We want a cordless robot that cleans home pools, for owners who are tired of a cable across the terrace and of brushing steps by hand. Pools run up to 15 by 7 m and 5 m deep. It has to scrub and vacuum the floor, the walls up to the waterline, and the steps. Some steps are too narrow to turn round on, so it must be able to shift sideways there. Shallow ledges with 250 mm of water count too. It needs 2.5 hours on a charge, full again within 6 hours, IP68 at 5 m, and nothing above 30 V DC in the water.

It should hold 3 litres of dirt and keep back anything coarser than 80 microns. Wet, that load is up to 35 N, and the owner takes it out without tools and without turning the machine over. Keep it within 510 mm long, 460 wide and 320 high, and 11.5 kg dry. People haul it over the edge with water still inside, so count on 200 N where they hold it, and let the water run out in seconds. It lives in sun, chlorine and sand.

We'll build 40,000 a year. We already make pool pumps and fittings, with our own moulding hall, toolroom, assembly lines and leak-test benches. Around us we have the usual suppliers for castings, machined and sheet-metal parts, extrusions, rubber, springs, motors, electronics and battery packs. Our service shops should be able to change worn running parts without opening anything that keeps electronics dry.

# The design

**What the pool asks**

- Coverage: 15 × 7 m is 105 m². Two 117 mm brush halves at 0.19 m/s sweep 0.045 m²/s, so one pass takes about 39 minutes. Walls at the full 5 m depth add 44 × 5 = 220 m² and about 81 minutes.
- Pressure: 5 m of water is 49 kPa.
- Lifting: 200 N on the handle, 35 N in the basket.
- Steps: the robot's plan diagonal is about 617 mm, so it can't turn on a 300 mm tread.

**Crossing edges and gripping walls**

1. **Tracks, not four wheels.** The chassis floor is 12 mm up and the axles are 346 mm apart. On wheels, a step's edge between the axles would meet the belly. A track carries that edge. The TPU loops are moulded short, and the wheels stretch them by about 0.3%, so there is no tensioner.

2. **An upward jet presses it on.** A pump that discharges at the rear would push it along, but not against a wall. The top outlet gives roughly 5 N, an estimate still to be tested. Two foam floats of about 0.36 litres each and two side floats of about 0.12 sit high and the motors low, for an estimated wet weight of 3 N.

3. **One valve for sideways thrust.** Two side thrusters would need two more sealed motors. A sleeve above the impeller needs one. A quarter turn shuts the top outlet and opens one side duct. Its 0.12 N m motor works through 62:14 teeth: 0.53 N m before losses, 0.4 rated.

**Keeping dirt out of the pump**

4. **Basket ahead of the impeller.** A bag behind it would send every leaf through the blades. Water enters a 160 × 25 mm floor slot, lifts a rubber flap, and leaves through a 70 µm mesh. Inside, 202 × 144 × 122 mm less 0.14 litres for the inlet gives 3.4 litres.

5. **A low, direct-driven impeller.** The 70 mm impeller ends 133 mm above the floor, so 250 mm of water covers it. It runs at 2,400 rpm with 0.6 mm at the tips. Water needs 0.15 N m and the seals about 0.02, which uses all of the motor's 0.17 N m. Flow is estimated at 14 m³/h.

**Four shafts out of one dry box**

6. **All motors and the main board share one box.** Separate pods would add seals and cable entries. At 5 m the lid over the box's 208 × 184 mm opening carries 0.038 m² × 49 kPa = 1.9 kN, so ribs and three posts prop it. It is PBT-GF30 with a 3 mm cord seal. Each shaft has two lip seals.

7. **Each track motor also drives a brush.** Separate brush motors would mean two more sealed shafts. A 70-tooth ring in the front wheel turns a 14-tooth brush gear at 150 rpm, so the tips move at 0.59 m/s, three times travel speed.

8. **Gears in the wet.** The gearmotor gives 0.8 N m at 102 rpm. A further 3.4:1 makes 2.7 N m before losses, 2.4 rated. At the wheel, the front brush takes 0.2 × 5 = 1.0 N m, the rear brush about 0.2 × 38 / 22 = 0.35, and 3 N of climbing 0.2. At the 4 N m peak, the ring's tooth force is 4 / 0.0525 = 76 N, and 76 / (8 × 1.5 × 0.28) = 23 MPa in the acetal pinion. Backlash of 0.3 mm lets only fine sand through; wear by coarser grains is to be tested.

9. **The motor shaft carries torque only.** Its gear runs in an HDPE bushing in the chassis and floats on a stainless hexagon, so tooth force stays off the lip seals.

**Energy and wiring**

10. **Six cells in series, three in parallel.** That is 21.6 V, 25.2 V when full, and 207 Wh. A mean 68 W for 2.5 h takes 170 Wh, against 186 Wh at 90% use. A 2 A charger needs 9.6 / 2 = 4.8 h plus the taper. Two titanium contacts take it, and a diode keeps them dead in the water.

11. **Few wet leads.** The battery cable and the upper-body harness end in keyed M12 plugs on the box lid. A 370 mm loop lets the upper body be held 250 mm up while it is plugged in. Motor leads stay inside the box.

**Owner's access**

12. **The basket comes out at the top.** The latch slides 4 mm, the lid opens to 105°, and the basket lifts by its bail. The outlet grille snaps out to reach the impeller. Two screws hold it as well, so that nobody can bare the blades without a tool.

13. **The handle pulls on the body.** Four screws hold it. The 200 N, pulled forward and up, makes about 4.0 N m over a 21 mm screw spacing, so the worst screw sees roughly 120 N. Straight up, 200 N × 51.5 mm = 10.3 N m gives about 295 N; the bosses have yet to be checked for it.

**How the pieces are made**

- Injection moulding for nearly all pieces: at an assumed 60 s cycle, one cavity makes 40,000 in 667 hours. It asks for draft, even walls (3 mm on the shell) and cored bosses.
- ASA for the sunlit shell, ABS for the chassis and ducts, PC for lid, window and light bar, PP for the basket, acetal for running parts.
- TPU tracks; TPE brushes in segmented tools.
- EPDM drain flap and port cover, pressed; inlet flap and basket seal, die cut.
- Drive hubs, metal injection moulded in stainless 316; charging contacts, turned.
- Bought: motors, cell pack, seals, bearings, pins, inserts, mesh, LED strip, connectors and stainless screws.

**Putting it together**

1. Fit drain flap and intake skirt to the chassis.
2. Mount motors in box and lid, then their seals; add board and cord, and close the box.
3. Fit impeller, shroud, jet ducts, pinion and diverter, and lower the unit in.
4. Fit gear bushings, hubs, motor gears and idlers. Tighten the box's four mounting screws only then, because the gears line it up.
5. Weld the battery case, screw it in and plug it in.
6. Build the upper body aside, plug in its harness, lower it and screw it from below.
7. Fit rollers, brush gears, guides, tracks with wheels, and side covers.

For service, the side covers unclip, and tracks, wheels, gears and bushings come off outward with the dry box shut.

**Check against the brief**

The lips and check flaps against unfiltered water, the pump shaft's pressure-rated seals, the barrier behind the shaft seals, and the stronger pump and jet aren't yet in the model that follows; they hold up its release.

- 2.5 hours on a charge: to be tested. The estimated 170 Wh leaves only about 9% of the usable energy. At the motors' listed 2 × 0.6 + 2.3 = 3.5 A it would take 189 Wh, over the 186: then the pack must grow.
- 15 × 7 m and 5 m deep on a charge: to be tested. One bare pass over floor and walls takes 2 hours, which leaves half an hour for turns and overlap.
- Walls to the waterline: to be tested. A 5 N jet holding 3 N of wet weight needs a friction coefficient of 3 / 5 = 0.6; without the side floats it would be near 1. This is the main risk.
- Sideways on steps: to be tested. The 457 mm robot overhangs a 300 mm tread, so its balance there must be worked out. The side jet gives about 3.5 N. The blades can carry all 3 N of wet weight, but they may grip too, so the jet can win up to a friction coefficient of 3.5 / 3 = 1.2. Without the side floats 5 N would stand against it, and the limit would be 3.5 / 5 = 0.7. Their foam weighs 0.15 kg per litre, so they lift 0.24 × 0.85 × 9.81 = 2.0 N. They are trimmed by weighing the robot in water, since 2% of its 10 kg is already 2 N. A full basket adds 35 − 3 × 9.81 = 5.6 N under water and asks for 8.6 / 5 = 1.7 on a wall. That predicts slipping, so a stronger pump and jet are needed; cleaning walls and steps first, while it is nearly empty, only puts it off.
- 250 mm of water: impeller covered; flow to be tested, because the outlet stands above the surface.
- Recharge in 6 h: about 5 h, to be confirmed with the taper.
- IP68 at 5 m: open. Plain lip seals usually take only about 0.2 bar at the pump's 2,400 rpm, and 5 m brings 0.49, so that shaft needs pressure-rated seals; then to be tested.
- 30 V: met, 25.2 V.
- Scrubbing and vacuuming: driven brushes front and rear, 14 m³/h by estimate; result to be tested, also on steps.
- 3 litres: met, 3.4 litres.
- 80 µm: missed. The mesh holds back 70 µm, but the basket's inlet fits over the floor channel with an unsealed gap of about 0.4 mm, and the deck's three 3.5 mm air vents and the 0.15 mm joint round the chassis rim let pool water straight into the suction room. Soft lips must close the gaps, and any other joint into the suction room wider than 80 µm, and small check flaps the vents. The flaps must stand open until the pump draws, because 0.3 litres of air left under the deck would float a robot of 3 N. Two things are still to be worked out: flaps that close at an assumed 2 kPa × 9.6 mm² = 0.02 N, and the motor gears' bushings, whose 0.18 mm of running play is also a way in.
- 35 N basket: 13 MPa in the bail; the whole basket is to be tested.
- Emptying without tools or turning over: met.
- Size: met, 457 × 414 × 288 mm on unbent blades, of 510 × 460 × 320.
- Mass: met, 10 kg of 11.5.
- 200 N lift: to be pull-tested through handle, body and chassis.
- Draining in seconds: four slots of 40 × 9 mm pass about 1.5 l/s at 150 mm of head with the flap clear; to be tested with the vents' check flaps shut, when air comes in only through the pump.
- Sun, chlorine, sand: to be tested.
- Service without opening dry parts: met for the running gear, not for the shaft seals. They wear too, and drawing them opens the box; a barrier behind them is needed.
- 40,000 a year: by process suited to the moulding hall; 65 mouldings a robot × 667 = 43,000 press hours in single cavities, to be set against its free presses.

Weak spots still open: the pump motor has no torque in reserve and must give way to a stronger one, the brushes stop when the tracks stop, track stretch can't be adjusted, so the TPU's creep has to be measured, and the ring's contact ratio under load is only just above 1 by estimate and has to be worked out with all plays.

design.py (build123d, millimetres) builds the pieces and their assembly, and ends with product, the parts list, where each made piece names the folder of its shop programs. Its other words: bodies: what moves as one, the first standing still; joins: how the copies of a body hold; joints: a tree, each at 0 in the pose drawn; after: joints that move first; holds_by: the pair that keeps a setting, or hand, or load; stops: copies that meet at the end of a range; couples: gears, screws, belts and cables; rolls: how it runs on the floor; springs: their two ends; cables: drawn only; order: each copy with the way it comes from, and how far; show: about six seconds of the product at work; comes_out: pulls right out; along: threaded on before the wire is fixed; limbs: a latch, tab or flap that bends as part of its piece; carries: the load of its use; yearly: how many are made in a year; spec: the ratings, loads, sizes and flows of such a product; drives: what moves each axis. Part 1 of 4:

FILE: design.py
import math
from functools import cache

from build123d import *


# ---- Moulding and screws
WALL, DRAFT, SLIGHT = 3, 1, 0.7  # wall; usual draft; draft of bores and running faces
PILOT, CLEAR, BOSS, PILOT_DEPTH = 3.3, 4.6, 9, 12.5  # for tapping screws 4.2 x 13
SMALL_PILOT, SMALL_CLEAR, SMALL_BOSS = 2.3, 3.2, 6  # for tapping screws 2.9 x 9.5
TOWER_WALL, TOWER_BORE, LONG_BORE = 2.5, 9, 12  # a hollow screw tower at its closed end
SIDES = (1, -1)  # left, right

# ---- Axles, as (y, z)
FRONT, REAR = (-170, 68), (175, 42)
WHEELBASE = math.dist(FRONT, REAR)
RAKE = math.degrees(math.atan2(REAR[1] - FRONT[1], REAR[0] - FRONT[0]))
MODULE, BACKLASH, FACE_WIDTH = 1.5, 0.3, 8
RING_TEETH, PINION_TEETH, IDLER_TEETH, MOTOR_TEETH, DIVERTER_TEETH = 70, 14, 34, 50, 62
BRUSH_ANGLE, MOTOR_ANGLE = 230, -15
IDLER_BACK = 0.25  # the track draws the wheel back by its play, and the idler stands that much deeper in the ring


def polar(centre, radius, angle):
    return centre[0] + radius * math.cos(math.radians(angle)), centre[1] + radius * math.sin(math.radians(angle))


BRUSH = polar(FRONT, MODULE * (RING_TEETH - PINION_TEETH) / 2, BRUSH_ANGLE)
IDLER = polar(FRONT, MODULE * (RING_TEETH - PINION_TEETH) / 2 + IDLER_BACK, 0)
MOTOR = polar(IDLER, MODULE * (IDLER_TEETH + MOTOR_TEETH) / 2, MOTOR_ANGLE)

# ---- Running gear; _X sizes are taken from the centre plane
TRACK_X, TRACK_BAND, TREAD, CLEAT, CLEAT_WIDTH, TREADS = (169, 205), 3, 3.5, 5, 6, 49
FRONT_R, REAR_R = FRONT[1] - CLEAT - TRACK_BAND, REAR[1] - CLEAT - TRACK_BAND  # inside the band
FRONT_COGS, REAR_COGS, TRACK_COGS, COG = 38, 22, 98, 3
RIM_DRAFT = 0.2  # the band's draft leaves its inner face that much larger at the wheels' webs, and the rims follow it
TRACK_SHORT = 0.8  # the loop is moulded that much short at each end, so that the wheels stretch it by 0.3 %
WHEEL_X, WEB_X, SPUR_X, PINION_X = 170, (194.5, 197), 150, 170.6
WALL_X, STUD_X, SOCKET_X, FENDER_X = 135, 149, 165, 167
FENDER = [(-160, 129), (-231, 129, 60), (-231, 48), (-221, 7, 22), (-140, 7)]  # y, z, radius
BLEND_X, BLEND_BACK = 96, 13  # where the fender runs out into the nose
WHEEL_BUSH, ROLLER_BUSH, ROLLER_SHAFT, IDLER_PIN = 23, 22, 16, 10  # diameters at SOCKET_X
GEAR_HUB, GEAR_BUSH, GEAR_BUSH_X = 19, 24, (120, 147)  # the motor gear's journal and its bushing in the wall
DRIVE_HEX, DRIVE_PLAY, DRIVE_X = 11.5, 0.5, (119, 133, 135.8)  # the drive hub: its hexagon, and the ends of hexagon and spigot
BUSHINGS = [(BRUSH, ROLLER_BUSH, SOCKET_X), (REAR, ROLLER_BUSH, SOCKET_X), (MOTOR, GEAR_BUSH, GEAR_BUSH_X[1])]  # axle, diameter, seat
INSERT_HOLE, INSERT_LENGTH, INSERT_FLANGE = 9.6, 12.7, (12.7, 1)  # flanged heat-set insert M8
ROLLER_X, HEX_X, HEX, CORE_D, SLEEVE_R = (9, 126), (112, 130), 12.5, 36, 21
GATE_POCKET = (4.5, 3, 0.7)  # in the end of the brush gear's shaft: off the axis, across, deep
FIN_ROWS, FIN_STEPS, FIN_HELIX, FIN = 10, 6, 24, 1.6  # TPE of 50 Shore A
BITE = 2  # the blades reach that far below the tracks; the floor bends them back with about 3 N in all, against 8 N of wet weight and top jet
BRUSH_R, REAR_BRUSH_R = BRUSH[1] + BITE, REAR[1] + BITE
STAND = Pos(0, 0, BITE)  # heights are taken from the tracks' soles; it is drawn on its unbent blades, and its weight sets it down by BITE onto its tracks
FOOT, FOOT_SCREWS = 28, 23  # the centre supports' seat above the axle, and its screws to either side
GUIDE_SPAN, GUIDE_X, GUIDE_SCREWS, CLIPS = (72, 300), (166, 188), (165, 275), (100, 235)  # along the track
COVER_X, COVER_WAIST = (200, 207), 240

# ---- Creases of the shell: half rings from the nose round the left side to the tail. The tracks stand 3 ahead of the nose, and meet a wall first
KNOTS = (0, 50, 98, 128, 153, 180, 218, 268, 332, 400, 462, 508, 550, 592, 640)
FLOOR_Z, DECK_Z = 12, 209
FLOOR = [(x, y, FLOOR_Z) for x, y in ((0, -214), (50, -214), (98, -213), (121, -210), (133, -197), (135, -172), (135, -130), (135, -70), (135, 0), (135, 75), (135, 145), (128, 187), (98, 197), (50, 198), (0, 198))]
KNEE = [(0, -222, 50), (50, -222, 50), (98, -220, 51), (123, -217, 52), (134, -205, 63), (135, -174, 85), (135, -130, 90), (135, -70, 90), (135, 0, 89), (135, 75, 88), (135, 145, 85), (130, 190, 76), (98, 200, 73), (50, 201, 73), (0, 201, 73)]
SEAM = [(0, -235, 106), (52, -234.5, 107), (104, -232, 111), (138, -227, 119), (162, -213, 130), (176, -180, 141), (180, -132, 139), (181, -72, 137), (181, 0, 133), (179, 76, 127), (172, 146, 120), (148, 191, 117), (100, 208, 116), (50, 211, 116), (0, 212, 116)]
BELT = [(0, -232, 157), (52, -231.5, 157), (102, -227, 156), (134, -220, 156), (158, -207, 157), (174, -178, 159), (179, -132, 161), (179, -72, 164), (177, 0, 167), (172, 76, 172), (165, 142, 179), (143, 182, 184), (96, 197, 184), (50, 200, 185), (0, 201, 185)]
EAVE = [(0, -229, 165), (52, -228, 165), (100, -221, 165), (131, -214, 165), (156, -203, 166), (172, -176, 168), (176, -130, 170), (176, -72, 173), (174, 0, 178), (168, 76, 182), (161, 141, 189), (139, 179, 194), (94, 193, 194), (50, 196, 195), (0, 197, 195)]
DECK = [(x, y, DECK_Z) for x, y in ((0, -163), (48, -163), (90, -162), (114, -159), (131, -151), (141, -134), (146, -105), (148, -60), (148, 0), (145, 62), (137, 115), (118, 148), (84, 162), (44, 165), (0, 166))]
SHOULDER = [(0, -176, 214), (50, -175, 214), (96, -172, 216), (122, -167, 219), (141, -160, 219), (153, -144, 221), (159, -120, 226), (158, -86, 234), (155, -38, 244), (149, 18, 255), (140, 72, 264), (122, 110, 270), (88, 131, 274), (46, 138, 276), (0, 139, 277)]
MOUTH = [(0, -156, 228), (46, -156, 228), (84, -155, 228), (104, -153, 229), (116, -147, 231), (123, -136, 234), (126, -118, 240), (126, -90, 247), (125, -48, 257), (121, 3, 268), (111, 52, 276), (97, 85, 281), (70, 100, 284), (36, 104, 285), (0, 105, 286)]
SKIRT, FLUTES, FLUTE_DEPTH = 8, range(100, 637, 8), 0.9
SURROUND_SEAM, SURROUND_SEAM_ANGLE = (168, -109), 48
HANDLE_FRONT = [(0, -210, 258), (52, -206, 256), (92, -198, 247), (122, -188, 236), (142, -172, 228), (154, -148, 226), (159, -119, 227)]
HANDLE_REAR = [(0, -172, 264), (40, -171, 262), (74, -166, 255), (99, -159, 248), (116, -150, 243), (124, -136, 241), (127, -119, 240)]
HANDLE_DEPTH, HANDLE_FLUTES, HANDLE_VENT = (11, 11, 11, 10, 8, 6, 4), range(-189, 190, 6), (52, -194)

# ---- Chassis
TUNNEL_R, TUNNEL_X, NOSE_Z, TAIL_Z = (BRUSH_R + 2.5, REAR_BRUSH_R + 2.5), 132, 64, 82
INTAKE_Y, INTAKE, INTAKE_TOP = -124, (160, 25), 92
DRAIN_Y, DRAIN_SLOTS, DRAIN_PLUGS = 116, (-72, -24, 24, 72), [(x, 101) for x in (-75, -25, 25, 75)]
SKIRT_SCREWS = [(s * 95, INTAKE_Y + y) for s in SIDES for y in (-12, 12)]
LOUVRES, JET_SLOTS, JET_WALL = range(-28, 143, 10), range(47, 78, 10), 42.6  # the ducts end on a flat where x = z + JET_WALL
NIP_GUARDS = [(-98.5, 86), (-111.5, 37.7)]  # posts that keep fingers out of the gears
GEAR_RIB, GEAR_RIB_X, GEAR_RIB_Z = 2.2, 146.5, (FLOOR_Z + 2, 116)  # ribs on the wall behind the gears, which hold their axles square
BODY_SCREWS = [(s * x, y, 174) for s in SIDES for x, y in ((114, -144.5), (124, 118))]  # reached from below, past the rollers
SEAM_GAP, DECK_VENTS, DECK_CLIPS = 0.15, [(115, -110), (-115, -110), (0, 140)], [(-128, -95), (-128, -20)]

# ---- Fascia, deck, lid
PANEL_AT, PANEL_TILT, WINDOW, WINDOW_THICK = (0, -197, 170), 36, (168, 148, 56), 2.5
PANEL = Plane(PANEL_AT, x_dir=(1, 0, 0), z_dir=(0, *polar((0, 0), 1, 90 + PANEL_TILT)))
PANEL_RIM, PANEL_DEPTH, PANEL_BOARD, PANEL_BOARD_Z, KEY = (116, 37), 13, (108, 30), -7.6, 24
PANEL_SCREWS, PANEL_BOARD_SCREWS = [(s * x, t * y) for x, y in ((64, 10), (22, 21)) for s in SIDES for t in SIDES], [(s * 15, s * 11.5) for s in SIDES]
PANEL_HEADER, SWITCH, SWITCH_GAP = (-26, 0), 1.5, 0.3  # a tactile switch of 2.6 N with 0.25 of travel
KEY_RECESS, KEY_HOLE, KEY_SKIN, PLUNGER = 0.8, 10, (8, 1), 3.6  # only the skin, 8 across, is free: 5 m of water put 1.4 N on the plunger
PANEL_SOCKET, PANEL_DOME = (-40, 0, -23.8), 25
LAMPS = [(-50, y, "green") for y in (-7, 0, 7)] + [(s * 25, t * 6, "blue") for s in SIDES for t in SIDES] + [(44, 0, "blue"), (0, -13, "blue")]  # gauge, modes, radio, state
CHEEK_AT, CHEEK_NORMAL = (87, -221, 153), (-0.65, -0.36, 0.67)
COAMING_Y, COAMING_Z, COAMING_HALF, CATCH = -160, 239, 120, (16, 218, 234)
BAR, BAR_Z, BAR_Y, BAR_R, BAR_CELLS = (168, 150, 10), 143.5, -233.6, 1100, 11
BAR_DEPTH, BAR_SCREWS, BAR_TAB = 9, (69, -69), -219.4
PORT_X, PORT_WIDTH, PORT_Z, CONTACTS = 59, 32, (191, 227), [(52, -165), (66, -165)]
CONTACT_PIN, CONTACT_COLLAR, CONTACT_STEM, CONTACT_CUP = (4, 5), (5, 1), (3.06, 10), (1.6, 3.5)  # diameter, length
SURROUND_SCREWS = [(s * x, y, z) for s in SIDES for x, y, z in ((136, -62, 228), (124, 76, 252), (50, 122, 261))]
HANDLE_SCREWS = [(s * x, y, 217) for s in SIDES for x, y in ((142, -129), (128, -150))]
OUTLET_SCREWS = [(s * 58, y, 257) for s in SIDES for y in (76, 95)]
LID_ROWS = {-160: (244, 243, 239, 229), -108: (251, 250, 247, 240), -76: (255, 255, 254, 248), -33: (260, 262, 263, 258), 13: (265, 268, 272, 267), 72: (268, 276, 281, 275)}  # y: heights at ROW_X
OUTLET_ROWS = {8: (257, 257, 257, 257), 40: (268, 268, 268, 267), 65: (276, 276, 275, 274), 90: (283, 282, 281, 278), 112: (287, 286, 285, 281)}
ROW_X = (0, 45, 80, 128)
LID_PLAN = [(62, -154, 150), (121, -147, 29), (123, -80, 500), (118.5, 0, 300), (106, 66, 22), (67, 66, 6), (41, 13, 10)]  # x, y, radius
LID_EDGE, LID_BEVEL, LID_SEAM_Y, LID_VENT = 7, 2.5, -78, (119, 3)
HINGE, HINGE_X, HINGE_PIN, HINGE_EYE, HINGE_ARM, LID_OPEN, LID_STOP = (82, 272), 72, 3, 3.4, 4.6, 105, 88.8
LATCH, LATCH_Z, LATCH_TRAVEL, LATCH_SCREWS = (122, -153, -113), 237, 4, [(s * 30, -133) for s in SIDES]
SPRING_Y, SPRING_D, SPRING_WIRE = (-136, -122), 6, 0.6
SPRING_Z = LATCH_Z + SPRING_D / 2 + 0.1
GRILLE_SLOTS, GRILLE_Y, GRILLE_HALF = 12, (23, 96), (28, 43)
GRILLE = [(-33.5, 19, 4), (33.5, 19, 4), (51, 100, 4), (-51, 100, 4)]  # x, y, radius
GRILLE_LEDGE, GRILLE_BARB, GRILLE_BARB_Y = (2, 1.3), 0.6, (54, 64)
GRILLE_SCREWS, GRILLE_TAB, GRILLE_SEAT = [(s * 50.4, 85.5) for s in SIDES], (12, 9.6, 2), 276.5  # tabs in pockets of the outlet cover, 2 thick under the screws' heads
FLOAT, FLOAT_AT = (88, 98, 48), (91, 63)  # flooded, the robot weighs 0.3 kg and its buoyancy acts more than 10 above its weight
SIDE_FLOAT, SIDE_FLOAT_AT = (40, 127), (147, -51.5)  # beside the basket; the two take 2 N off the wet weight
FLOAT_HOLES = [(math.copysign(FLOAT_AT[0] - abs(x), x), y - FLOAT_AT[1]) for x, y, z in OUTLET_SCREWS]

# ---- Basket
BASKET, BASKET_Y, BASKET_Z, BASKET_WALL, BASKET_CORNER = (208, 150), -68, 87, 2.2, 18
BASKET_RIM, GASKET, GASKET_SQUEEZE, CHIMNEY_Z, GRIP_Z = DECK_Z + 2.5, 3, 1, 114, 230
CATCH_Z, GASKET_EDGES, FLAP, FLAP_Y, FLAP_THICK = 229, (2, -2.4), (167, 36), INTAKE_Y + 3.5, 1.5  # the flap's edge swings 1.1 clear of the wall
FLAP_SCREWS, FLAP_SEAT = [(x, INTAKE_Y + 16.5) for x in (-60, 0, 60)], 2.3
BAIL, BAIL_X, BAIL_ARM, BAIL_BAR, BAIL_REACH, BAIL_PIN = (BASKET_Y, 219.5), 117.8, 3.6, (13, 7), 75, 10

# ---- Motor unit, pump and battery
BOX, BOX_Y, BOX_Z, BOX_WALL, BOX_CORNER, FLANGE, CORD = (208, 184), 1, (23.5, 76), 3.5, 6, 15.5, 3
LID_Z = BOX_Z[1] + BOX_WALL
BOX_SCREWS = [(x, BOX_Y + s * 102.5) for s in SIDES for x in (-88, -30, 30, 88)] + [(s * 114.5, y) for s in SIDES for y in (-91, -42, 0, 42, 84)]
BOX_POSTS = [(0, -52), (42, 66), (-42, 40)]
BOX_MOUNTS = [(s * 113.5, BOX_Y + t * 102, 60) for s in SIDES for t in SIDES]
MOTOR_X, MOTOR_D, MOTOR_LENGTH, MOTOR_CIRCLE, MOTOR_PAD = 102.5, 36, 74, 28, 4
SHAFT, SHAFT_FLAT, SHAFT_LENGTH, SEAL = 8, 3, 27.5, (16, 5)  # lip seals 8 x 16 x 5
SPIGOT, SEAL_SHOULDER = 3, 2  # each motor is centred by its spigot, in the bore behind its seals
PUMP, PUMP_Z, PUMP_D, PUMP_LENGTH = (0, 62), 96, 50, 62
IMPELLER_D, IMPELLER_Z, TIP_GAP, HUB_PARTING, BLADES, BLADE_ANGLE = 70, 113, 0.6, 7, 3, 84
BLADE_ROOT, BLADE_Z, BLADE_THICK, NOSE_PITCH, TAIL_PITCH = 5.5, 12.5, (2.8, 1.6), 24, (54, 45)  # pairs are for root and tip
BLADE_SECTIONS = [(0, 0.35), (0.03, 0.6), (0.15, 0.9), (0.3, 1), (0.5, 1), (0.7, 0.85), (0.85, 0.7), (0.96, 0.55), (1, 0.35)]  # from nose to tail: share of the angle, share of the thickness
SHROUD_Z, SLEEVE_Z, SHROUD_R, SHROUD_FEET, FOOT_Z = (116, 179), 139, 38.5, [(-41, 29), (41, 95), (-41, 95)], 100
GUARD_BARS, GUARD_BAR, GUARD_R, GUARD_SLANT = 26, (9, 2.2), 39.8, 32  # a cage round the pump's inlet, with gaps of 6; its slanted bars swirl the water against the impeller
JET, JET_Z, JET_DROP, DIVERTER_GEAR_Z = (38, 25), 176, 25, 182.5
SEAT_X, SEAT_Z, SEAT_WIDTH = 45, 137, 52  # the wedge grooves that hold the jet ducts
VALVE_Z, VALVE_R, VALVE_SPOKE = DIVERTER_GEAR_Z + FACE_WIDTH + 0.5, 34.5, 3  # the seat of the valve that shuts the top outlet
ROOF, TROUGH, TROUGH_DRAIN = 2.4, 13, (2, 16)  # the diverter's roof; how deep its shut quarters are sunk; their drain holes, across and off each spoke
PROP, PROP_Y, PROP_RIBS = (36, 2.6), 11.5, (-12, 12)  # a wall on the shroud, which carries the deck against the pump's suction
ACTUATOR_ANGLE, ACTUATOR_Z, ACTUATOR_SHAFT, ACTUATOR_SEAL = -42, LID_Z - MOTOR_PAD, (6, 2.5), (12, 4)  # lip seals 6 x 12 x 4
WORM_BOX, WORM_BOX_X, WORM_CAN, WORM_CAN_Z = (46, 32, 25), 8, (24.4, 43), -13.5  # a worm gear motor of size 370
WORM_HOLES, STEM, STEM_Z = [(x, s * 9) for x in (-9, 24) for s in SIDES], 14.3, 89.5
HOME_LUG, HOME_PEG, HOME_R = 218, 321, 43.3  # the diverter finds its zero against a peg, 98 degrees round
ACTUATOR = polar(PUMP, MODULE * (DIVERTER_TEETH + PINION_TEETH) / 2, ACTUATOR_ANGLE)
SOCKETS, M12_HOLE = [(-62, 24), (-86, 24)], 12.3  # battery, panel: M12 x 1.5
BOARD, BOARD_AT, BOARD_CORNER, BOARD_SCREWS = (140, 76), (0, -7, 35.5), 2, [(s * 65, t * 33) for s in SIDES for t in SIDES]
HEADERS = {"left": (30, -29), "right": (-30, -29), "pump": (7, 30), "battery": (-62, 6), "panel": (-40, 30), "diverter": (62, 6)}
BATTERY, BATTERY_Y, BATTERY_Z, BATTERY_SCREWS = (216, 52), 149, (92, 172), [(s * 98, 149) for s in SIDES]
BATTERY_LID, DIRECTOR, GLAND_Z, RELIEF_X = 3.5, (0.9, 0.5), 155, 88
WELD_Z = BATTERY_Z[1] + DIRECTOR[1]
CELL, CELL_PITCH, CELL_COUNT, BLOCK_PITCH = (18.4, 65), 19.5, (3, 2), 62  # 18650, in three blocks
PACK_PAD, PACK_PAD_X, PACK_HEIGHT = (24, 20, 4), 62, 74.5  # the welded lid squeezes the pads to 2.5


# ---------------------------------------------------------------- shapes that many pieces use
def lean(height, draft=DRAFT):
    return abs(height) * math.tan(math.radians(draft))


def level(x=0, y=0, z=0):
    return Plane((x, y, z), x_dir=(1, 0, 0), z_dir=(0, 0, 1))


def axle(side, centre, turn=0):
    """The frame of a wheel or gear: z runs outward from the centre plane."""
    return Plane((0, *centre), x_dir=(0, *polar((0, 0), 1, turn)), z_dir=(side, 0, 0))


def turned(profile, at=Plane.XY):
    """A section of (radius, height) points, revolved."""
    return at * Solid.revolve(Face(Wire.make_polygon([(r, 0, z) for r, z in profile])), 360, Axis.Z)


def peg(d, start, end, at=Plane.XY, draft=DRAFT):
    """A round boss or hole, d across at start and narrowing toward end."""
    return turned([(0, start), (d / 2, start), (d / 2 - lean(end - start, draft), end), (0, end)], at)


def rounded(corners, z=0, grow=0):
    """An outline through anticlockwise corners (x, y) or (x, y, radius), moved outward by grow."""
    edges, spots = [], [Vector(c[0], c[1], z) for c in corners]
    ends = []
    for k, corner in enumerate(corners):
        come, go = (spots[k] - spots[k - 1]).normalized(), (spots[(k + 1) % len(spots)] - spots[k]).normalized()
        turn = math.atan2(come.cross(go).Z, come.dot(go))
        out = Vector(come.Y + go.Y, -come.X - go.X).normalized()
        spot = spots[k] + out * (grow / math.cos(turn / 2))
        radius = max(corner[2] + math.copysign(1, turn) * grow, 0.3) if corner[2:] and corner[2] else 0
        reach = radius * abs(math.tan(turn / 2))
        ends.append((spot - come * reach, spot - out * math.copysign(radius / math.cos(turn / 2) - radius, turn), spot + go * reach, radius))
    for before, (start, middle, end, radius) in zip(ends[-1:] + ends, ends):
        edges += [Edge.make_line(before[2], start)] + ([Edge.make_three_point_arc(start, middle, end)] if radius else [])
    return Wire(edges)


def oblong(size, radius=0):
    return [(s * size[0] / 2, t * size[1] / 2, radius) for s, t in ((1, -1), (1, 1), (-1, 1), (-1, -1))]


def prism(corners, start, end, at=Plane.XY, draft=0, grow=0):
    """An outline at start, drawn to end and narrowing by the draft."""
    clockwise = sum(a[0] * b[1] - a[1] * b[0] for a, b in zip(corners, corners[1:] + corners[:1])) < 0
    corners = corners[::-1] if clockwise else corners
    face, way = Face(rounded(corners, start, grow)), Vector(0, 0, end - start)
    if not draft:
        return at * Solid.extrude(face, way)
    return at * Solid.make_loft([face.outer_wire(), rounded(corners, end, grow - lean(end - start, draft))], ruled=True)


def pad(size, start, end, at=Plane.XY, radius=0, draft=DRAFT, grow=0):
    """A rib, block or pocket of that size at start, narrowing toward end."""
    return prism(oblong(size, radius), start, end, at, draft, grow)


def tower(x, y, top, base, d=TOWER_BORE):
    """A hollow screw tower that is closed at top: its outside, and its bore with the screw's hole."""
    way = math.copysign(1, top - base)
    seat, spread = top - way * WALL, lean(top - base, SLIGHT)
    bore = [(0, base - way), (d / 2 + spread, base - way), (d / 2, seat), (CLEAR / 2, seat), (CLEAR / 2, top + way), (0, top + way)]
    return peg(d + 2 * (TOWER_WALL + spread), base, top, level(x, y), SLIGHT), turned(bore, level(x, y))


def cable_clip(x, y, root, z, d):
    """A fork that stands on root, and grips a cable which runs along y at the height z."""
    way = math.copysign(1, z - root)
    return pad((d + 6.6, 2.4), root, z + way * d, level(x, y)) - pad((d - 0.2, 4), z - way * (d / 2 + 0.2), z + way * (d + 1), level(x, y), draft=-0.55)


def boss(x, y, end, root, d=BOSS):
    """A screw boss, d across at its free end."""
    return peg(d, end, root, level(x, y), -SLIGHT)


def pilot(x, y, mouth, floor, d=PILOT):
    """The cored hole of a tapping screw, d across at half its depth."""
    way, taper = math.copysign(1, floor - mouth), lean(floor - mouth, 0.55) / 2
    return turned([(0, mouth - way), (d / 2 + 0.4, mouth - way), (d / 2 + 0.4, mouth), (d / 2 + taper, mouth + way * 0.6), (d / 2 - taper, floor), (0, floor)], level(x, y))


def gear_outline(teeth, z=0, tip=1.0, root=1.25, grow=0.0, play=BACKLASH / 2):
    """Involute teeth of 20 degrees, the first along +x; tip and root in modules."""
    pitch, pressure = MODULE * teeth / 2, math.radians(20)
    base, outer, inner = pitch * math.cos(pressure), pitch + tip * MODULE + grow, pitch - root * MODULE + grow
    involute = lambda r: math.tan(a := math.acos(min(base / r, 1))) - a
    half = lambda r: math.degrees((math.pi * MODULE / 4 - play / 2 + grow) / pitch + involute(pitch) - involute(r))
    low, edges = max(base, inner), []
    for k in range(teeth):
        at = lambda r, side, step=0: Vector(*polar((0, 0), r, 360 * (k + step) / teeth + side * half(r)), z)
        for side in (-1, 1):
            edges.append(Edge.make_three_point_arc(at(low, side), at((low + outer) / 2, side), at(outer, side)))
            if low > inner:
                edges.append(Edge.make_line(at(inner, side), at(low, side)))
        edges += [Edge.make_line(at(outer, -1), at(outer, 1)), Edge.make_line(at(inner, 1), at(inner, -1, 1))]
    return Wire(edges)


def gear(teeth, start):
    return Solid.extrude(Face(gear_outline(teeth, start)), (0, 0, FACE_WIDTH))


def flat_shaft(d, flat, start, end, draft=0):
    """A shaft or bore with one flat, that far from its axis; it widens from start by the draft."""
    return peg(d, start, end, draft=-draft) & pad((2 * d, 2 * d), start, end, level(flat - d), draft=-draft)


def shift(ring, inward=0, up=0, z=None):
    """A half ring, moved inward in plan and up, or laid flat at z."""
    around = [(-ring[1][0], ring[1][1]), *ring, (-ring[-2][0], ring[-2][1])]
    ways = [(Vector(*p[:2]) - Vector(*a[:2])).normalized() + (Vector(*b[:2]) - Vector(*p[:2])).normalized() for a, p, b in zip(around, ring, around[2:])]
    return [(p[0] - inward * w.Y / w.length, p[1] + inward * w.X / w.length, p[2] + up if z is None else z) for p, w in zip(ring, ways)]


def rail(ring, side=1):
    ends = [(side * ring[1][0] / KNOTS[1], 0, 0), (-side * ring[-2][0] / (KNOTS[-1] - KNOTS[-2]), 0, 0)]
    return Edge.make_spline([(side * x, y, z) for x, y, z in ring], ends, parameters=list(KNOTS), scale=False)


def sewn(faces):
    solid = Solid(Shell(faces))
    return solid if solid.volume > 0 else Solid(solid.wrapped.Reversed())


def hull(rings):
    """A solid through rings, of which the first and the last are flat."""
    left, right = ([rail(ring, side) for ring in rings] for side in SIDES)
    return sewn(ruled(left) + ruled(right) + [Face(Wire([left[k], right[k]])) for k in (0, -1)])


def canopy(rows, down=0, base=200):
    """All that lies under a crowned surface through rows of heights."""
    sections = []
    for y, heights in rows.items():
        half = [(x, y, z - down) for x, z in zip(ROW_X, heights)]
        top = [(-x, y, z) for x, y, z in half[:0:-1]] + half
        corners = [top[-1], (ROW_X[-1], y, base), (-ROW_X[-1], y, base), top[0]]
        sections.append(Wire([Edge.make_spline(top), *(Edge.make_line(a, b) for a, b in zip(corners, corners[1:]))]))
    return Solid.make_loft(sections)


def ruled(rails):
    return [Face.make_surface_from_curves(a, b) for a, b in zip(rails, rails[1:])]


def fluted(rails, roots, knots, front, back):
    """A ruled skin with a V flute at each knot, front and back wide; a flute's root lies on roots, and runs out where that is None."""
    def strips(curve, root):
        at = lambda edge, u: Vector(edge.geom_adaptor().Value(u))
        edges, last = [], curve @ 0
        for knot in knots:
            a, b, c = at(curve, knot - front), at(root or curve, knot), at(curve, knot + back)
            edges += [curve.trim(last, a), *((Edge.make_line(a, b), Edge.make_line(b, c)) if root else (curve.trim(a, b), curve.trim(b, c)))]
            last = c
        return edges + [curve.trim(last, curve @ 1)]
    return [face for strip in zip(*map(strips, rails, roots)) for face in ruled(strip)]


def both(*shapes):
    return [*shapes, *(shape.mirror(Plane.YZ) for shape in shapes)]


# ---------------------------------------------------------------- chassis
def tunnel(centre, radius, way, lip):
    """The room of a roller, open below and toward the end of the robot."""
    turn = math.degrees(math.asin((lip - centre[1]) / radius))
    inner, crown, outer = (polar(centre, radius, 90 + way * a) for a in (86, 0, turn - 90))
    corners = [outer, (centre[0] + way * 80, lip - 1), (centre[0] + way * 80, -5), (inner[0] - way * 2, -5), inner]
    edges = [Edge.make_three_point_arc(inner, crown, outer), *(Edge.make_line(a, b) for a, b in zip(corners, corners[1:]))]
    return Solid.extrude(Plane.YZ.offset(-150) * Face(Wire(edges)), (300, 0, 0))


def tunnels(t=0):
    return [tunnel(BRUSH, TUNNEL_R[0] + t, -1, NOSE_Z + t), tunnel(REAR, TUNNEL_R[1] + t, 1, TAIL_Z + t)]


def between_cheeks(more=0):
    return prism([(s * (TUNNEL_X + more - lean(z + 10, 0.6)), z) for s, z in ((1, -10), (1, 200), (-1, 200), (-1, -10))], -300, 300, Plane.XZ)


@cache
def tub(t=0):
    """The chassis's outer form, or what lies t inside it. Its rim closes on the body's skirt, so that the pump draws through the intake."""
    k, (low, high) = t / WALL, skirt_rings()
    rim = shift([tuple(Vector(a) + (Vector(b) - Vector(a)) * 5 / (b[2] - a[2])) for a, b in zip(low, high)], SEAM_GAP)
    rings = [shift(FLOOR, 3.7 * k, t), shift(KNEE, 2.6 * k, 1.2 * k), shift(rim, 0.2 + 2.8 * k, 1.2 * k - 4), shift(rim, 2.7 * k)]
    if t:
        return hull([*rings[:3], shift(rim, 2.7 * k - 0.1, 3), shift(rim, 2.7 * k - 0.8, z=190)])
    return hull([*rings, shift(rim, 7), shift(SEAM, 40, z=150)])


def skirt_rings(t=WALL):
    """The foot and the top of the body's skirt, t inside it."""
    return [shift(SEAM, t - 0.05, -2), shift(BELT, 3.1 * t / WALL, -0.7 * t / WALL)]


def blend(t=0):
    """The facet from the left fender into the nose, or what lies t inside it."""
    corners = [*FENDER[:2], (FENDER[1][0], 55), (FENDER[0][0], 55)]
    return Solid.make_loft([Plane.YZ * Pos(back, 0) * rounded(corners, x, -t - 0.1) for x, back in ((TUNNEL_X + 1 + t / 2, 0), (BLEND_X, BLEND_BACK))], ruled=True)


def intake(grow=0, start=FLOOR_Z - 1, end=INTAKE_TOP):
    return pad(INTAKE, start, end, level(0, INTAKE_Y), 4, SLIGHT, grow + lean(FLOOR_Z - start, SLIGHT) * (1 if start < FLOOR_Z else -1))


def side_holes():
    """What pierces the left wall."""
    holes = [peg(d + 2 * lean(1, SLIGHT), seat + 1, TUNNEL_X - 3, axle(1, c), SLIGHT) for c, d, seat in BUSHINGS] + [peg(INSERT_HOLE, STUD_X + 1, TUNNEL_X - 3, axle(1, IDLER), 0)]
    holes += [pad((5, 3.2), seat + 1, seat - 3, axle(1, c) * Pos(d / 2 + 1.5, 0), draft=SLIGHT) for c, d, seat in BUSHINGS]  # keyways of the bushings
    return holes + [pad((6.6, 16.6), FENDER_X, WALL_X + 1, axle(1, (y, 106.6)), 0, SLIGHT) for y in JET_SLOTS]


def chassis_towers():
    return ([tower(*p, FLOOR_Z - 1, LONG_BORE) for p in BODY_SCREWS] + [tower(*p, FLOOR_Z - 1) for p in BOX_MOUNTS]
            + [tower(x, y, BATTERY_Z[0], REAR[1] + 20) for x, y in BATTERY_SCREWS])


def support_seats():
    return [(0, c[0] + s * FOOT_SCREWS, c[1] + FOOT) for c in (BRUSH, REAR) for s in SIDES]


def guide_studs():
    return [polar(FRONT, u, RAKE) for u in GUIDE_SCREWS]


def gear_ribs():
    """On the left wall: from boss to boss, and from the floor up into the flare."""
    low, high = GEAR_RIB_Z
    runs = [(BRUSH, FRONT), (FRONT, IDLER), (IDLER, MOTOR), ((IDLER[0], low), (IDLER[0], high)), (FRONT, (FRONT[0], high))]
    along = lambda a, b: axle(1, a, math.degrees(math.atan2(b[1] - a[1], b[0] - a[0]))) * Pos(math.dist(a, b) / 2, 0)
    return [pad((math.dist(a, b), GEAR_RIB), WALL_X - 2, GEAR_RIB_X, along(a, b), draft=SLIGHT) for a, b in runs]


def make_chassis():
    towers, front = chassis_towers(), axle(1, FRONT)
    with BuildPart() as room:
        add(tub(WALL))
        add([*tunnels(WALL), intake(2.5), *(outside for outside, bore in towers)], mode=Mode.SUBTRACT)
        add([boss(x, y, FLOOR_Z + 13, FLOOR_Z) for x, y in SKIRT_SCREWS] + [boss(x, y, z + 15, z) for x, y, z in support_seats()], mode=Mode.SUBTRACT)
        add([pad((2.2, 16), REAR[1] + 30, BATTERY_Z[0], level(s * 60, REAR[0] - 10)) for s in SIDES], mode=Mode.SUBTRACT)  # rests of the battery
        add(both(prism([(z + JET_WALL, z) for z in (93, 119)] + [(168, 119.2), (135.5, 86)], -PUMP[1] - 23, -PUMP[1] + 23, Plane.XZ)), mode=Mode.SUBTRACT)  # seats of the jet ducts
        add(both(pad((6, 6), FLOOR_Z, 56, level(118, 109.5).rotated((0, 0, 55))), pad((8, 8), FLOOR_Z, 46, level(130.5, 125.5))), mode=Mode.SUBTRACT)  # webs of the rear towers
    with BuildPart() as side:  # fender, sockets and studs of the running gear
        add(prism(FENDER, TUNNEL_X - 3, FENDER_X, Plane.YZ, SLIGHT))
        add(prism([(-120, FENDER[0][1]), *FENDER[1:-1], (-120, FENDER[-1][1])], TUNNEL_X - 4, FENDER_X + 1, Plane.YZ, -SLIGHT, -3.4), mode=Mode.SUBTRACT)
        add([prism(FENDER, TUNNEL_X - 3, WALL_X - 0.7, Plane.YZ, grow=-1.5), peg(66, TUNNEL_X - 3, WALL_X - 0.7, axle(1, REAR))])
        add([peg(d + 5, seat, WALL_X - 2, axle(1, c), -SLIGHT) for c, d, seat in BUSHINGS])
        add([peg(WHEEL_BUSH + 5, FENDER_X, WALL_X - 2, front, -SLIGHT), peg(INSERT_HOLE + 8, STUD_X - INSERT_FLANGE[1], WALL_X - 2, axle(1, IDLER), -SLIGHT)])
        add([f for c in guide_studs() for f in (peg(BOSS, STUD_X, WALL_X - 2, axle(1, c), -SLIGHT), pad((2.4, 24), WALL_X - 2, STUD_X, axle(1, c), draft=SLIGHT))])
        add([peg(10, SPUR_X + 10, WALL_X - 2, axle(1, c), -SLIGHT) - peg(5.6, SPUR_X + 11, WALL_X - 3, axle(1, c), SLIGHT) for c in NIP_GUARDS])
        add(gear_ribs())
        add(between_cheeks(), mode=Mode.SUBTRACT)
        add(blend() - (tunnels()[0] & between_cheeks()))
        add(blend(WALL + 0.5) - tunnels(WALL - 0.2)[0], mode=Mode.SUBTRACT)
    louvres = [Solid.make_loft([Plane.YZ * Pos(y, (a + b) / 2) * rounded(oblong((w, b - a)), x) for x, a, b, w in ((WALL_X - 1, 85, 121, 2.9), (152, 94, 120.5, 2.4), (164, 114, 120, 2))], ruled=True) for y in LOUVRES]
    with BuildPart() as chassis:
        add([tub(), *(peg(LONG_BORE + 11, 100, z + 1, level(x, y)) for x, y, z in BODY_SCREWS)])
        add([t & between_cheeks() for t in tunnels()], mode=Mode.SUBTRACT)
        add(both(*side.solids(), *louvres) + [boss(x, y, z, z + (9 if y < 0 else 15)) for x, y, z in support_seats()])
        add(peg(7, FENDER[-1][1] - 0.2, FLOOR_Z + 1, draft=-10))  # sprue pip
        add(peg(4.4, FLOOR_Z + WALL + 1, FENDER[-1][1] + WALL, draft=6), mode=Mode.SUBTRACT)
        add(room.part, mode=Mode.SUBTRACT)
        add([intake(end=INTAKE_TOP + 1), *(bore for outside, bore in towers), *both(*side_holes())], mode=Mode.SUBTRACT)
        socket = peg(WHEEL_BUSH + 0.3 + 2 * lean(3, SLIGHT), SOCKET_X + 3, WALL_X + 0.5, front, SLIGHT) - peg(BOSS, STUD_X, WALL_X, front, -SLIGHT)
        add(both(socket - pad((5, 3), WALL_X, STUD_X + 2.2, front * Pos(1.2 - WHEEL_BUSH / 2, 0), draft=SLIGHT)), mode=Mode.SUBTRACT)  # with a key for the bushing
        add(both(*(axle(1, c) * pilot(0, 0, STUD_X, WALL_X + 0.8) for c in (FRONT, *guide_studs()))), mode=Mode.SUBTRACT)
        add([pilot(x, y, z, z + PILOT_DEPTH) for x, y, z in support_seats()] + [pilot(x, y, FLOOR_Z, FLOOR_Z + 11) for x, y in SKIRT_SCREWS], mode=Mode.SUBTRACT)
        add([pad((40, 9), FLOOR_Z - 1, FLOOR_Z + 4, level(x, DRAIN_Y), 2, 0) for x in DRAIN_SLOTS] + [peg(4, FLOOR_Z - 1, FLOOR_Z + 4, level(*p), 0) for p in DRAIN_PLUGS], mode=Mode.SUBTRACT)
    return chassis.part


# ---------------------------------------------------------------- upper body
@cache
def body_form(t=0):
    """Band and deck of the body, or what lies t inside them."""
    k = t / WALL
    rings = [shift(BELT, 3.1 * k, -0.7 * k), shift(EAVE, 3.2 * k, -4.4 * k), shift(EAVE, 3.6 + 1.8 * k, -2.7 * k), shift(DECK, 1.2 * k, -t)]
    if t > 0:
        return hull([shift(SEAM, t, z=60), *skirt_rings(t), *rings[1:]])
    return hull([shift(SEAM, 40, z=90), shift(SEAM, 8), shift(SEAM, t), *rings])


@cache
def fascia(t=0):
    """The trough under the handle and the niche of the charging port, grown by t."""
    low, high = (PANEL.from_local_coords((0, v, -t)) for v in (-30 - t / 3, 31 + t / 3))
    with BuildPart() as trough:
        add(prism([(-260, low.Z - 1), (low.Y, low.Z), (high.Y, high.Z), (COAMING_Y + t, DECK_Z + 1 - t), (COAMING_Y + t + 1, 260), (-260, 260)], -170, 170, Plane.YZ))
        for s in SIDES:
            split(bisect_by=Plane((s * CHEEK_AT[0], *CHEEK_AT[1:]), z_dir=(s * CHEEK_NORMAL[0], *CHEEK_NORMAL[1:])).offset(-t))
        add(pad((PORT_WIDTH, 20), PORT_Z[0] - t, DECK_Z + 4, level(PORT_X, COAMING_Y - 10.5), 0, -DRAFT, t))
    return trough.part


def bar_outline(grow=0, start=-BAR_Y + 4):
    """The light bar's slot, from start in front of it."""
    top, bottom, high = BAR[0] / 2, BAR[1] / 2, BAR[2] / 2
    corners = [(-bottom, -high), (bottom, -high), (top - 1, high - 3), (top - 1, high), (1 - top, high), (1 - top, high - 3)]
    return prism(corners, start, -BAR_Y - 22, Plane.XZ * Pos(0, BAR_Z), SLIGHT, grow + lean(start + BAR_Y, SLIGHT))


def bar_barrel(t):
    return peg(2 * (BAR_R - t), BAR_Z - 20, BAR_Z + 20, level(0, BAR_Y + BAR_R), 0)


def bar_slot(start=-BAR_Y + 4):
    """The light bar's room, with the holes of its screws."""
    return (bar_outline(start=start) - bar_barrel(BAR_DEPTH)).fuse(*(peg(SMALL_CLEAR, -BAR_Y - 8, -BAR_TAB - 0.5, Plane.XZ * Pos(x, BAR_Z), 0) for x in BAR_SCREWS))


def catch_window(start=-COAMING_Y + 3):
    return pad((CATCH[0], CATCH[2] - CATCH[1]), start, -COAMING_Y - 6, Plane.XZ * Pos(0, (CATCH[1] + CATCH[2]) / 2), 2, DRAFT, lean(start + COAMING_Y))


def panel_opening():
    """The fascia's hole for the window's rim, with notches for the bosses on its long sides."""
    def hole(x, half, low, high):
        corners = [PANEL.from_local_coords((x + s * half, y, 0)) for s, y in ((-1, low), (1, low), (1, high), (-1, high))]
        return Solid.extrude(Face(Wire.make_polygon([c + Vector(0, 0, 3) for c in corners])), (0, 0, -9))
    return [hole(0, 67.2, -18.7, 20.9), *(hole(s * PANEL_SCREWS[-1][0], 3.5, -24.3, 26.5) for s in SIDES)]


def body_towers():
    return [tower(*p, DECK_Z - 30) for p in SURROUND_SCREWS + HANDLE_SCREWS + OUTLET_SCREWS]


def outlet_duct():
    """The collar from the diverter up to the grille."""
    return peg(2 * (SHROUD_R + 1.5), DECK_Z - 12, 300, level(*PUMP), SLIGHT) - prism([(10, 252), (110, 282), (110, 310), (10, 310)], -60, 60, Plane.YZ)


def outlet_bore(grow=0):
    return peg(2 * (SHROUD_R - 2.5 + grow), VALVE_Z + 2.5 - grow, 300, level(*PUMP), -0.55)


def valve_openings(centre):
    """Two opposite quarters, in the diverter's roof and in the collar's floor: a quarter turn shuts them."""
    ring = turned([(6, VALVE_Z - 5), (VALVE_R, VALVE_Z - 5), (VALVE_R, VALVE_Z + 5), (6, VALVE_Z + 5)], level(*centre))
    return [ring & pad((40, 40), VALVE_Z - 6, VALVE_Z + 6, level(*(c + s * (20 + VALVE_SPOKE / 2) for c in centre)), draft=0) for s in SIDES]


def make_body():
    towers = body_towers()
    with BuildPart() as room:
        add(body_form(WALL))
        add([fascia(WALL), *(boss(x, y, z, DECK_Z) for x, y, z in BODY_SCREWS), *(boss(x, y, PORT_Z[0] - 7, PORT_Z[0], 7) for x, y in CONTACTS)], mode=Mode.SUBTRACT)
        add(peg(2 * SHROUD_R + 1, VALVE_Z, DECK_Z, level(*PUMP), -SLIGHT), mode=Mode.SUBTRACT)
        add(pad((16, 2.4), DECK_Z, VALVE_Z + 0.3, level(*ACTUATOR)), mode=Mode.SUBTRACT)  # keeps the diverter's pinion on its shaft
        add([cable_clip(x, y, DECK_Z, DECK_Z - 12, 6) for x, y in DECK_CLIPS], mode=Mode.SUBTRACT)
        add([pad((9, 5), BAR_Z - 4, BAR_Z + 7, level(x, BAR_TAB - 2.55), draft=-SLIGHT) & bar_barrel(BAR_DEPTH) for x in BAR_SCREWS], mode=Mode.SUBTRACT)
    with BuildPart() as coaming:
        with BuildSketch(Plane.XZ.offset(-COAMING_Y + 1)):
            with BuildLine():
                crown = ThreePointArc((-COAMING_HALF, DECK_Z + 15), (0, COAMING_Z), (COAMING_HALF, DECK_Z + 15))
                Polyline(crown @ 1, (COAMING_HALF + 1, DECK_Z - 6), (-COAMING_HALF - 1, DECK_Z - 6), crown @ 0)
            make_face()
        extrude(amount=-8)
        add(prism([(COAMING_Y - 2, 190), (COAMING_Y + 4.6, 190), (COAMING_Y + 3.8, 245), (COAMING_Y - 2, 245)], -130, 130, Plane.YZ), mode=Mode.INTERSECT)
    with BuildPart() as body:
        add(body_form())
        add([coaming.part, outlet_duct(), *(outside for outside, bore in towers)])
        add(fascia(), mode=Mode.SUBTRACT)
        add(room.part, mode=Mode.SUBTRACT)
        add([outlet_bore(), *valve_openings(PUMP), *panel_opening(), bar_slot(), catch_window(), *(bore for outside, bore in towers)], mode=Mode.SUBTRACT)
        add(pad(BASKET, DECK_Z + 1, DECK_Z - 4, level(0, BASKET_Y), BASKET_CORNER, 0, 0.5), mode=Mode.SUBTRACT)
        add([peg(3.5, DECK_Z + 1, DECK_Z - 4, level(*p), 0) for p in DECK_VENTS], mode=Mode.SUBTRACT)  # they let the air out as it sinks
        add([pilot(x, y, z, DECK_Z - 5, PILOT - 0.2) for x, y, z in BODY_SCREWS] + [peg(3, PORT_Z[0] + 1, PORT_Z[0] - 8, level(*p), 0) for p in CONTACTS], mode=Mode.SUBTRACT)
    return body.part


def surround_rings(t=0):
    k = t / WALL
    return [shift(EAVE, 2.8 * k, 0.3), shift(EAVE, 0.4 + 3 * k, SKIRT - 0.8 * k), shift(SHOULDER, 3.1 * k, -2.4 * k), shift(MOUTH, 0, -3.8 * k)]


@cache
def surround_form(t):
    """All that lies more than t under the surround's skin."""
    rings = surround_rings(t)
    return hull([shift(rings[0], z=140), shift(rings[0], 0, -1), *rings[1:], shift(rings[3], 6), shift(rings[3], 30, z=215)])


def front_gap(t=0):
    """Where the surround gives way to the fascia."""
    return prism([(-89 - t, -245), (89 + t, -245), (120 + t, -156), (-120 - t, -156)], 150, 260, draft=-3.2)


def make_surround():
    outside = surround_rings()
    roots = [None, rail(shift(outside[1], FLUTE_DEPTH, -0.2)), rail(shift(outside[2], FLUTE_DEPTH, -FLUTE_DEPTH)), rail(shift(outside[3], 0, -0.4))]
    rails = [rail(ring) for ring in outside + surround_rings(WALL)[::-1]]
    skin = fluted(rails[:5], roots + [None], FLUTES, 1, 2.6) + ruled(rails[4:] + rails[:1])
    seat = [(160.3, -118.5), (158.6, -131), (153.8, -146.4), (148, -151), (136, -159), (112, -163)]
    with BuildPart() as returns:
        add(front_gap(2.6) & surround_form(WALL / 2))
        add([body_form(-0.4), front_gap(-1), pad((300, 60), 100, 260, level(0, -134), draft=0)], mode=Mode.SUBTRACT)
    with BuildPart() as surround:
        add(sewn(both(*skin)))
        add([*returns.solids(), *(boss(x, y, z, z + 30) & surround_form(WALL / 2) for x, y, z in SURROUND_SCREWS)])
        add([front_gap(), prism(seat + [(-x, y) for x, y in seat[::-1]], 195, 260)], mode=Mode.SUBTRACT)
        add(both(pad((34, 1), 160, 240, level(*SURROUND_SEAM).rotated((0, 0, SURROUND_SEAM_ANGLE)), draft=0) - surround_form(1.1)), mode=Mode.SUBTRACT)  # the handle's seam runs on to the eave
        add([pilot(x, y, z, surround_form(WALL).find_intersection_points(Axis((x, y, z), (0, 0, 1)))[-1][0].Z) for x, y, z in SURROUND_SCREWS], mode=Mode.SUBTRACT)
    return surround.part


def handle_rails(section):
    """Curves along the handle through a section of (share of the width from the front, mm further in, mm up, share of the depth down)."""
    rails = []
    for share, inward, up, down in section:
        half = []
        for front, rear, depth in zip(map(Vector, HANDLE_FRONT), map(Vector, HANDLE_REAR), HANDLE_DEPTH):
            across = Vector(rear.X - front.X, rear.Y - front.Y).normalized()
            half.append(front + (rear - front) * share + across * inward + Vector(0, 0, up - down * (depth + share * (13 - depth))))
        rails.append(Edge.make_spline([Vector(-p.X, p.Y, p.Z) for p in half[:0:-1]] + half, parameters=[-195, -165, -137, -111, -82, -46, 0, 46, 82, 111, 137, 165, 195]))
    return rails


def handle_form(section, flutes=False):
    rails = handle_rails(section)
    roots = [None, *handle_rails([(a, b, up - 0.5, c) for a, b, up, c in section[2:5]]), None]
    top = fluted(rails[1:6], roots, HANDLE_FLUTES, 1, 1) if flutes else ruled(rails[1:6])
    return sewn(top + ruled(rails[5:] + rails[:2]) + [Face(Wire.make_polygon([r @ end for r in rails])) for end in (0, 1)])


def make_handle():
    top = [(0, 2, 0.3, 0), (0.5, 0, 1.2, 0), (1, -1.5, 0, 0)]
    under = [(1, -2.5, 0, 1), (1, -3.6, -3.4, 0), (0.5, 1.3, -2.1, 0), (0.5, 0.9, 1, 1), (0.5, -0.9, 1, 1), (0.5, -1.3, -2.5, 0), (0, 3.2, -2.4, 0), (0, 2.2, 0, 1)]
    with BuildPart() as handle:
        add(handle_form([(0, -0.6, 0, 1), (0, -0.3, -1.6, 0), *top, (1, 0, -1.6, 0), (1, 0.4, 0, 1), *under], flutes=True))
        add([boss(x, y, z, z + 30) & handle_form([(0, 1, -30, 0), (0, 1, -1.5, 0), (0.5, 0, -0.5, 0), (1, -1, -1.5, 0), (1, -1, -20, 0), (1, -1, -40, 0)]) for x, y, z in HANDLE_SCREWS])
        add([pilot(x, y, z, z + (13.5 if y > -140 else 18)) for x, y, z in HANDLE_SCREWS] + [pad((2, 6), 270, 250, level(s * HANDLE_VENT[0], HANDLE_VENT[1]), 0.9, 0) for s in SIDES], mode=Mode.SUBTRACT)
    return handle.part


@cache
def lid_plan(grow=0):
    """The lid's outline as a prism, with draft."""
    return prism(LID_PLAN + [(-x, y, r) for x, y, r in LID_PLAN[::-1]], 215, 290, draft=DRAFT, grow=grow)


def latch_pocket(t=0):
    return pad((LATCH[0] + 1, 60), LATCH_Z - t, 270, level(0, LATCH[2] + LATCH_TRAVEL + 0.5 - 30), 8, -DRAFT, t)


def hinge_arm(side):
    y, z = HINGE
    outline = [(14, z - 3), (60, z - 9), (y - 9, z - 9), (y + 2, z - 4), (y + 4, z - 2), (y + 4.1, z + 4), (65, z + 4), (64.8, z + 6.2), (13.9, z - 2.2)]
    return prism(outline, -150, 150, Plane.YZ) & pad((HINGE_ARM, 100), z + 7, z - 10, level(side * HINGE_X, 50), draft=0.6)


def make_lid():
    with BuildPart() as room:
        add(canopy(LID_ROWS, WALL, 190) & lid_plan(-WALL + 0.4))
        add([latch_pocket(WALL), *(pad((2.4, 50), 270, GRIP_Z + 0.3, level(s * 30, BASKET_Y + 8), draft=0.6) for s in SIDES)], mode=Mode.SUBTRACT)
    with BuildPart() as lid:
        add(canopy(LID_ROWS) & lid_plan())
        chamfer(lid.faces().sort_by(Axis.Z)[-1].edges(), LID_BEVEL)
        add([canopy(LID_ROWS, LID_EDGE, 180) - lid_plan(-WALL - 0.2) - latch_pocket(WALL + 0.2), room.part], mode=Mode.SUBTRACT)
        add([latch_pocket(), pad((260, 1.8), 230, 270, level(0, LID_SEAM_Y), draft=0) - canopy(LID_ROWS, 1)], mode=Mode.SUBTRACT)
        add([peg(LID_VENT[1], 230, 270, level(s * LID_VENT[0], LID_SEAM_Y), 0) for s in SIDES], mode=Mode.SUBTRACT)  # at the ends of the seam
        add([hinge_arm(s) for s in SIDES] + [pad((9, 2.4), LATCH_Z - 1, LATCH_Z + 6, level(0, SPRING_Y[1] + 1.2))])
        add([pad((SMALL_BOSS + 0.5, SMALL_BOSS + 0.2 + LATCH_TRAVEL), LATCH_Z + 1, LATCH_Z - 4, level(x, y + LATCH_TRAVEL / 2), 3, 0) for x, y in LATCH_SCREWS], mode=Mode.SUBTRACT)
        add([peg(HINGE_EYE, HINGE_X - 4, HINGE_X + 4, axle(s, HINGE), 0) for s in SIDES], mode=Mode.SUBTRACT)
    return lid.part


def grille_plan(grow=0):
    return prism(GRILLE, 245, 295, grow=grow)


def grille_tabs(grow=0, down=0):
    """Where the screws hold the grille."""
    return [pad(GRILLE_TAB[:2], GRILLE_SEAT - down, 295, level(*p), 3, 0, grow) for p in GRILLE_SCREWS]

def make_outlet_cover():
    with BuildPart() as cover:
        add(canopy(OUTLET_ROWS) & hull([shift(MOUTH, 0.6, z=240), shift(MOUTH, 0.6, z=300)]))
        add([canopy(OUTLET_ROWS, WALL, 190), lid_plan(2.2), *(pad((60, 60), 230, 300, level(s * 110, 26), draft=0) for s in SIDES)], mode=Mode.SUBTRACT)
        reach, top = HINGE_ARM / 2 + 2.1, HINGE[1] + 14
        lugs = both(pad((3.4, 20), top, HINGE[1] - 6, level(HINGE_X + reach, HINGE[0] + 2), draft=0.6), pad((3.4, 23), top, HINGE[1] - 11, level(HINGE_X - reach, HINGE[0] + 3.5), draft=0.6),
                    pad((2 * reach, 2.6), top, HINGE[1] - 5, level(HINGE_X, LID_STOP + 1.6), draft=0.6))  # cheeks, tied behind the lid's stop
        lugs += [pad((8, 2.4), top, HINGE[1] - 10, level(x + math.copysign(6, x), y), draft=0.6) for x, y, z in OUTLET_SCREWS]  # they lead the lid's stop into the screws
        lugs += both(pad((2, 14), top, HINGE[1] - 6, level(OUTLET_SCREWS[0][0], HINGE[0] + 3.5), draft=0.6), pad((36, 2), top + 2, HINGE[1], level(39, GRILLE[2][1] - 0.7), draft=0.6))
        lugs += [*grille_tabs(2, 2), *(boss(*p, GRILLE_SEAT - 10, GRILLE_SEAT - 1, SMALL_BOSS) for p in GRILLE_SCREWS)]  # shelves and bosses under the grille's tabs
        add([f & canopy(OUTLET_ROWS, WALL / 2) for f in lugs + [boss(x, y, z, z + 30) for x, y, z in OUTLET_SCREWS]])
        add([grille_plan(-GRILLE_LEDGE[0]), grille_plan(0.3) - canopy(OUTLET_ROWS, GRILLE_LEDGE[1])], mode=Mode.SUBTRACT)
        add([*grille_tabs(0.3), *(pilot(*p, GRILLE_SEAT, GRILLE_SEAT - 8.5, SMALL_PILOT) for p in GRILLE_SCREWS)], mode=Mode.SUBTRACT)
        add([pad((HINGE_ARM + 0.7, 30), 260, 295, level(s * HINGE_X, LID_STOP - 15), draft=0) for s in SIDES] + [pilot(x, y, z, z + (15.5 if y < HINGE[0] else 21)) for x, y, z in OUTLET_SCREWS], mode=Mode.SUBTRACT)
        add([peg(HINGE_PIN - 0.05, HINGE_X - 8, HINGE_X + 8, axle(s, HINGE), 0) for s in SIDES], mode=Mode.SUBTRACT)
    return cover.part


def along_grille(section):
    """A section of (outward, up) from the top of the left outer bar, drawn along its barb."""
    (x0, y0, _), (x1, y1, _) = GRILLE[1:3]
    places = [(x0 + (x1 - x0) * (y - y0) / (y1 - y0) - GRILLE_LEDGE[0] - 0.25, y, 250) for y in GRILLE_BARB_Y]
    start, end = (canopy(OUTLET_ROWS).find_intersection_points(Axis(p, (0, 0, 1)))[-1][0] for p in places)
    return Solid.extrude(Face(Wire.make_polygon([start + Vector(u, 0, v) for u, v in section])), end - start)


def make_grille():
    """Once its screws are out, it is prised out at the notches over its barbs, to clear the impeller through the open valve."""
    fan, tip = [(2 * k / (GRILLE_SLOTS - 1) - 1) for k in range(GRILLE_SLOTS)], GRILLE_BARB + 0.2
    with BuildPart() as grille:
        add(canopy(OUTLET_ROWS) & grille_plan())
        add([canopy(OUTLET_ROWS, WALL, 190), canopy(OUTLET_ROWS, GRILLE_LEDGE[1], 180) - grille_plan(-GRILLE_LEDGE[0] - 0.2)], mode=Mode.SUBTRACT)
        add(both(along_grille([(-2, -2), (-0.1, -2), (-0.1, 0.2 - WALL), (tip, -WALL - 0.7), (tip, -WALL - 1), (-0.1, -WALL - 2.6), (-2, -WALL - 2.6)])))
        add(both(along_grille([(-0.1, 0.2 - WALL), (3, 0.2 - WALL), (3, 2), (-0.1, 2)])), mode=Mode.SUBTRACT)
        add([tab & canopy(OUTLET_ROWS, 0.3) for tab in grille_tabs()])
        add([peg(d, z, 295, level(*p), 0) for p in GRILLE_SCREWS for d, z in ((SMALL_CLEAR, GRILLE_SEAT - 1), (6.2, GRILLE_SEAT + GRILLE_TAB[2]))], mode=Mode.SUBTRACT)
        add([prism([(f * GRILLE_HALF[0] - 1.4, GRILLE_Y[0]), (f * GRILLE_HALF[0] + 1.4, GRILLE_Y[0]), (f * GRILLE_HALF[1] + 2.3, GRILLE_Y[1]), (f * GRILLE_HALF[1] - 2.3, GRILLE_Y[1])], 245, 295) for f in fan], mode=Mode.SUBTRACT)
    return grille.part


def make_latch():
    at, size = level(0, (LATCH[1] + LATCH[2]) / 2), (LATCH[0], LATCH[2] - LATCH[1])
    with BuildPart() as room:
        add(pad(size, LATCH_Z - 1, 260, at, 7.5, grow=-2) & canopy(LID_ROWS, 1.6))
        add([boss(x, y, LATCH_Z - 2, 260, SMALL_BOSS) for x, y in LATCH_SCREWS], mode=Mode.SUBTRACT)
        add([pad((9, 2.4), 260, LATCH_Z - 2, level(0, SPRING_Y[0] - 1.2), draft=0.6, grow=0.1)], mode=Mode.SUBTRACT)
        add([pad((2, 11), 260, LATCH_Z - 2, level(s * (SPRING_D / 2 + 1.3), SPRING_Y[0] + 3.5), draft=0.6) for s in SIDES], mode=Mode.SUBTRACT)
    with BuildPart() as latch:
        add(pad(size, LATCH_Z + 0.2, 260, at, 7.5) & canopy(LID_ROWS, -0.6))
        add(room.part, mode=Mode.SUBTRACT)
        add([peg(SMALL_BOSS, LATCH_Z + 1, LATCH_Z - WALL - 0.25, level(*p), SLIGHT) for p in LATCH_SCREWS])
        add([pilot(x, y, LATCH_Z - WALL - 0.25, LATCH_Z + 8.5, SMALL_PILOT) for x, y in LATCH_SCREWS], mode=Mode.SUBTRACT)
    return latch.part


def make_latch_bolt():
    top, tip, y, half = LATCH_Z - WALL - 0.25, COAMING_Y + 1.2, LATCH_SCREWS[0][1], CATCH[0] / 2 - 2
    with BuildPart() as bolt:
        with BuildSketch(Plane.XY.offset(top)):
            with Locations((0, y)):
                RectangleRounded(2 * LATCH_SCREWS[0][0] + 14, 16, 4)
            Polygon((-half, tip), (half, tip), (half, tip + 3.6), (24, y - 7), (-24, y - 7), (-half, tip + 3.6), align=None)
            with Locations(*LATCH_SCREWS):
                Circle(SMALL_CLEAR / 2, mode=Mode.SUBTRACT)
        extrude(amount=-2.8)
        add(pad((2 * half - 0.4, 5), top - 2.8, top - 4, level(0, tip + 4)))
        add(prism([(tip - 0.1, top - 0.3), (tip + 4, top - 4.4), (tip - 0.1, top - 4.4)], -12, 12, Plane.YZ), mode=Mode.SUBTRACT)  # the ramp that shuts it
    return bolt.part
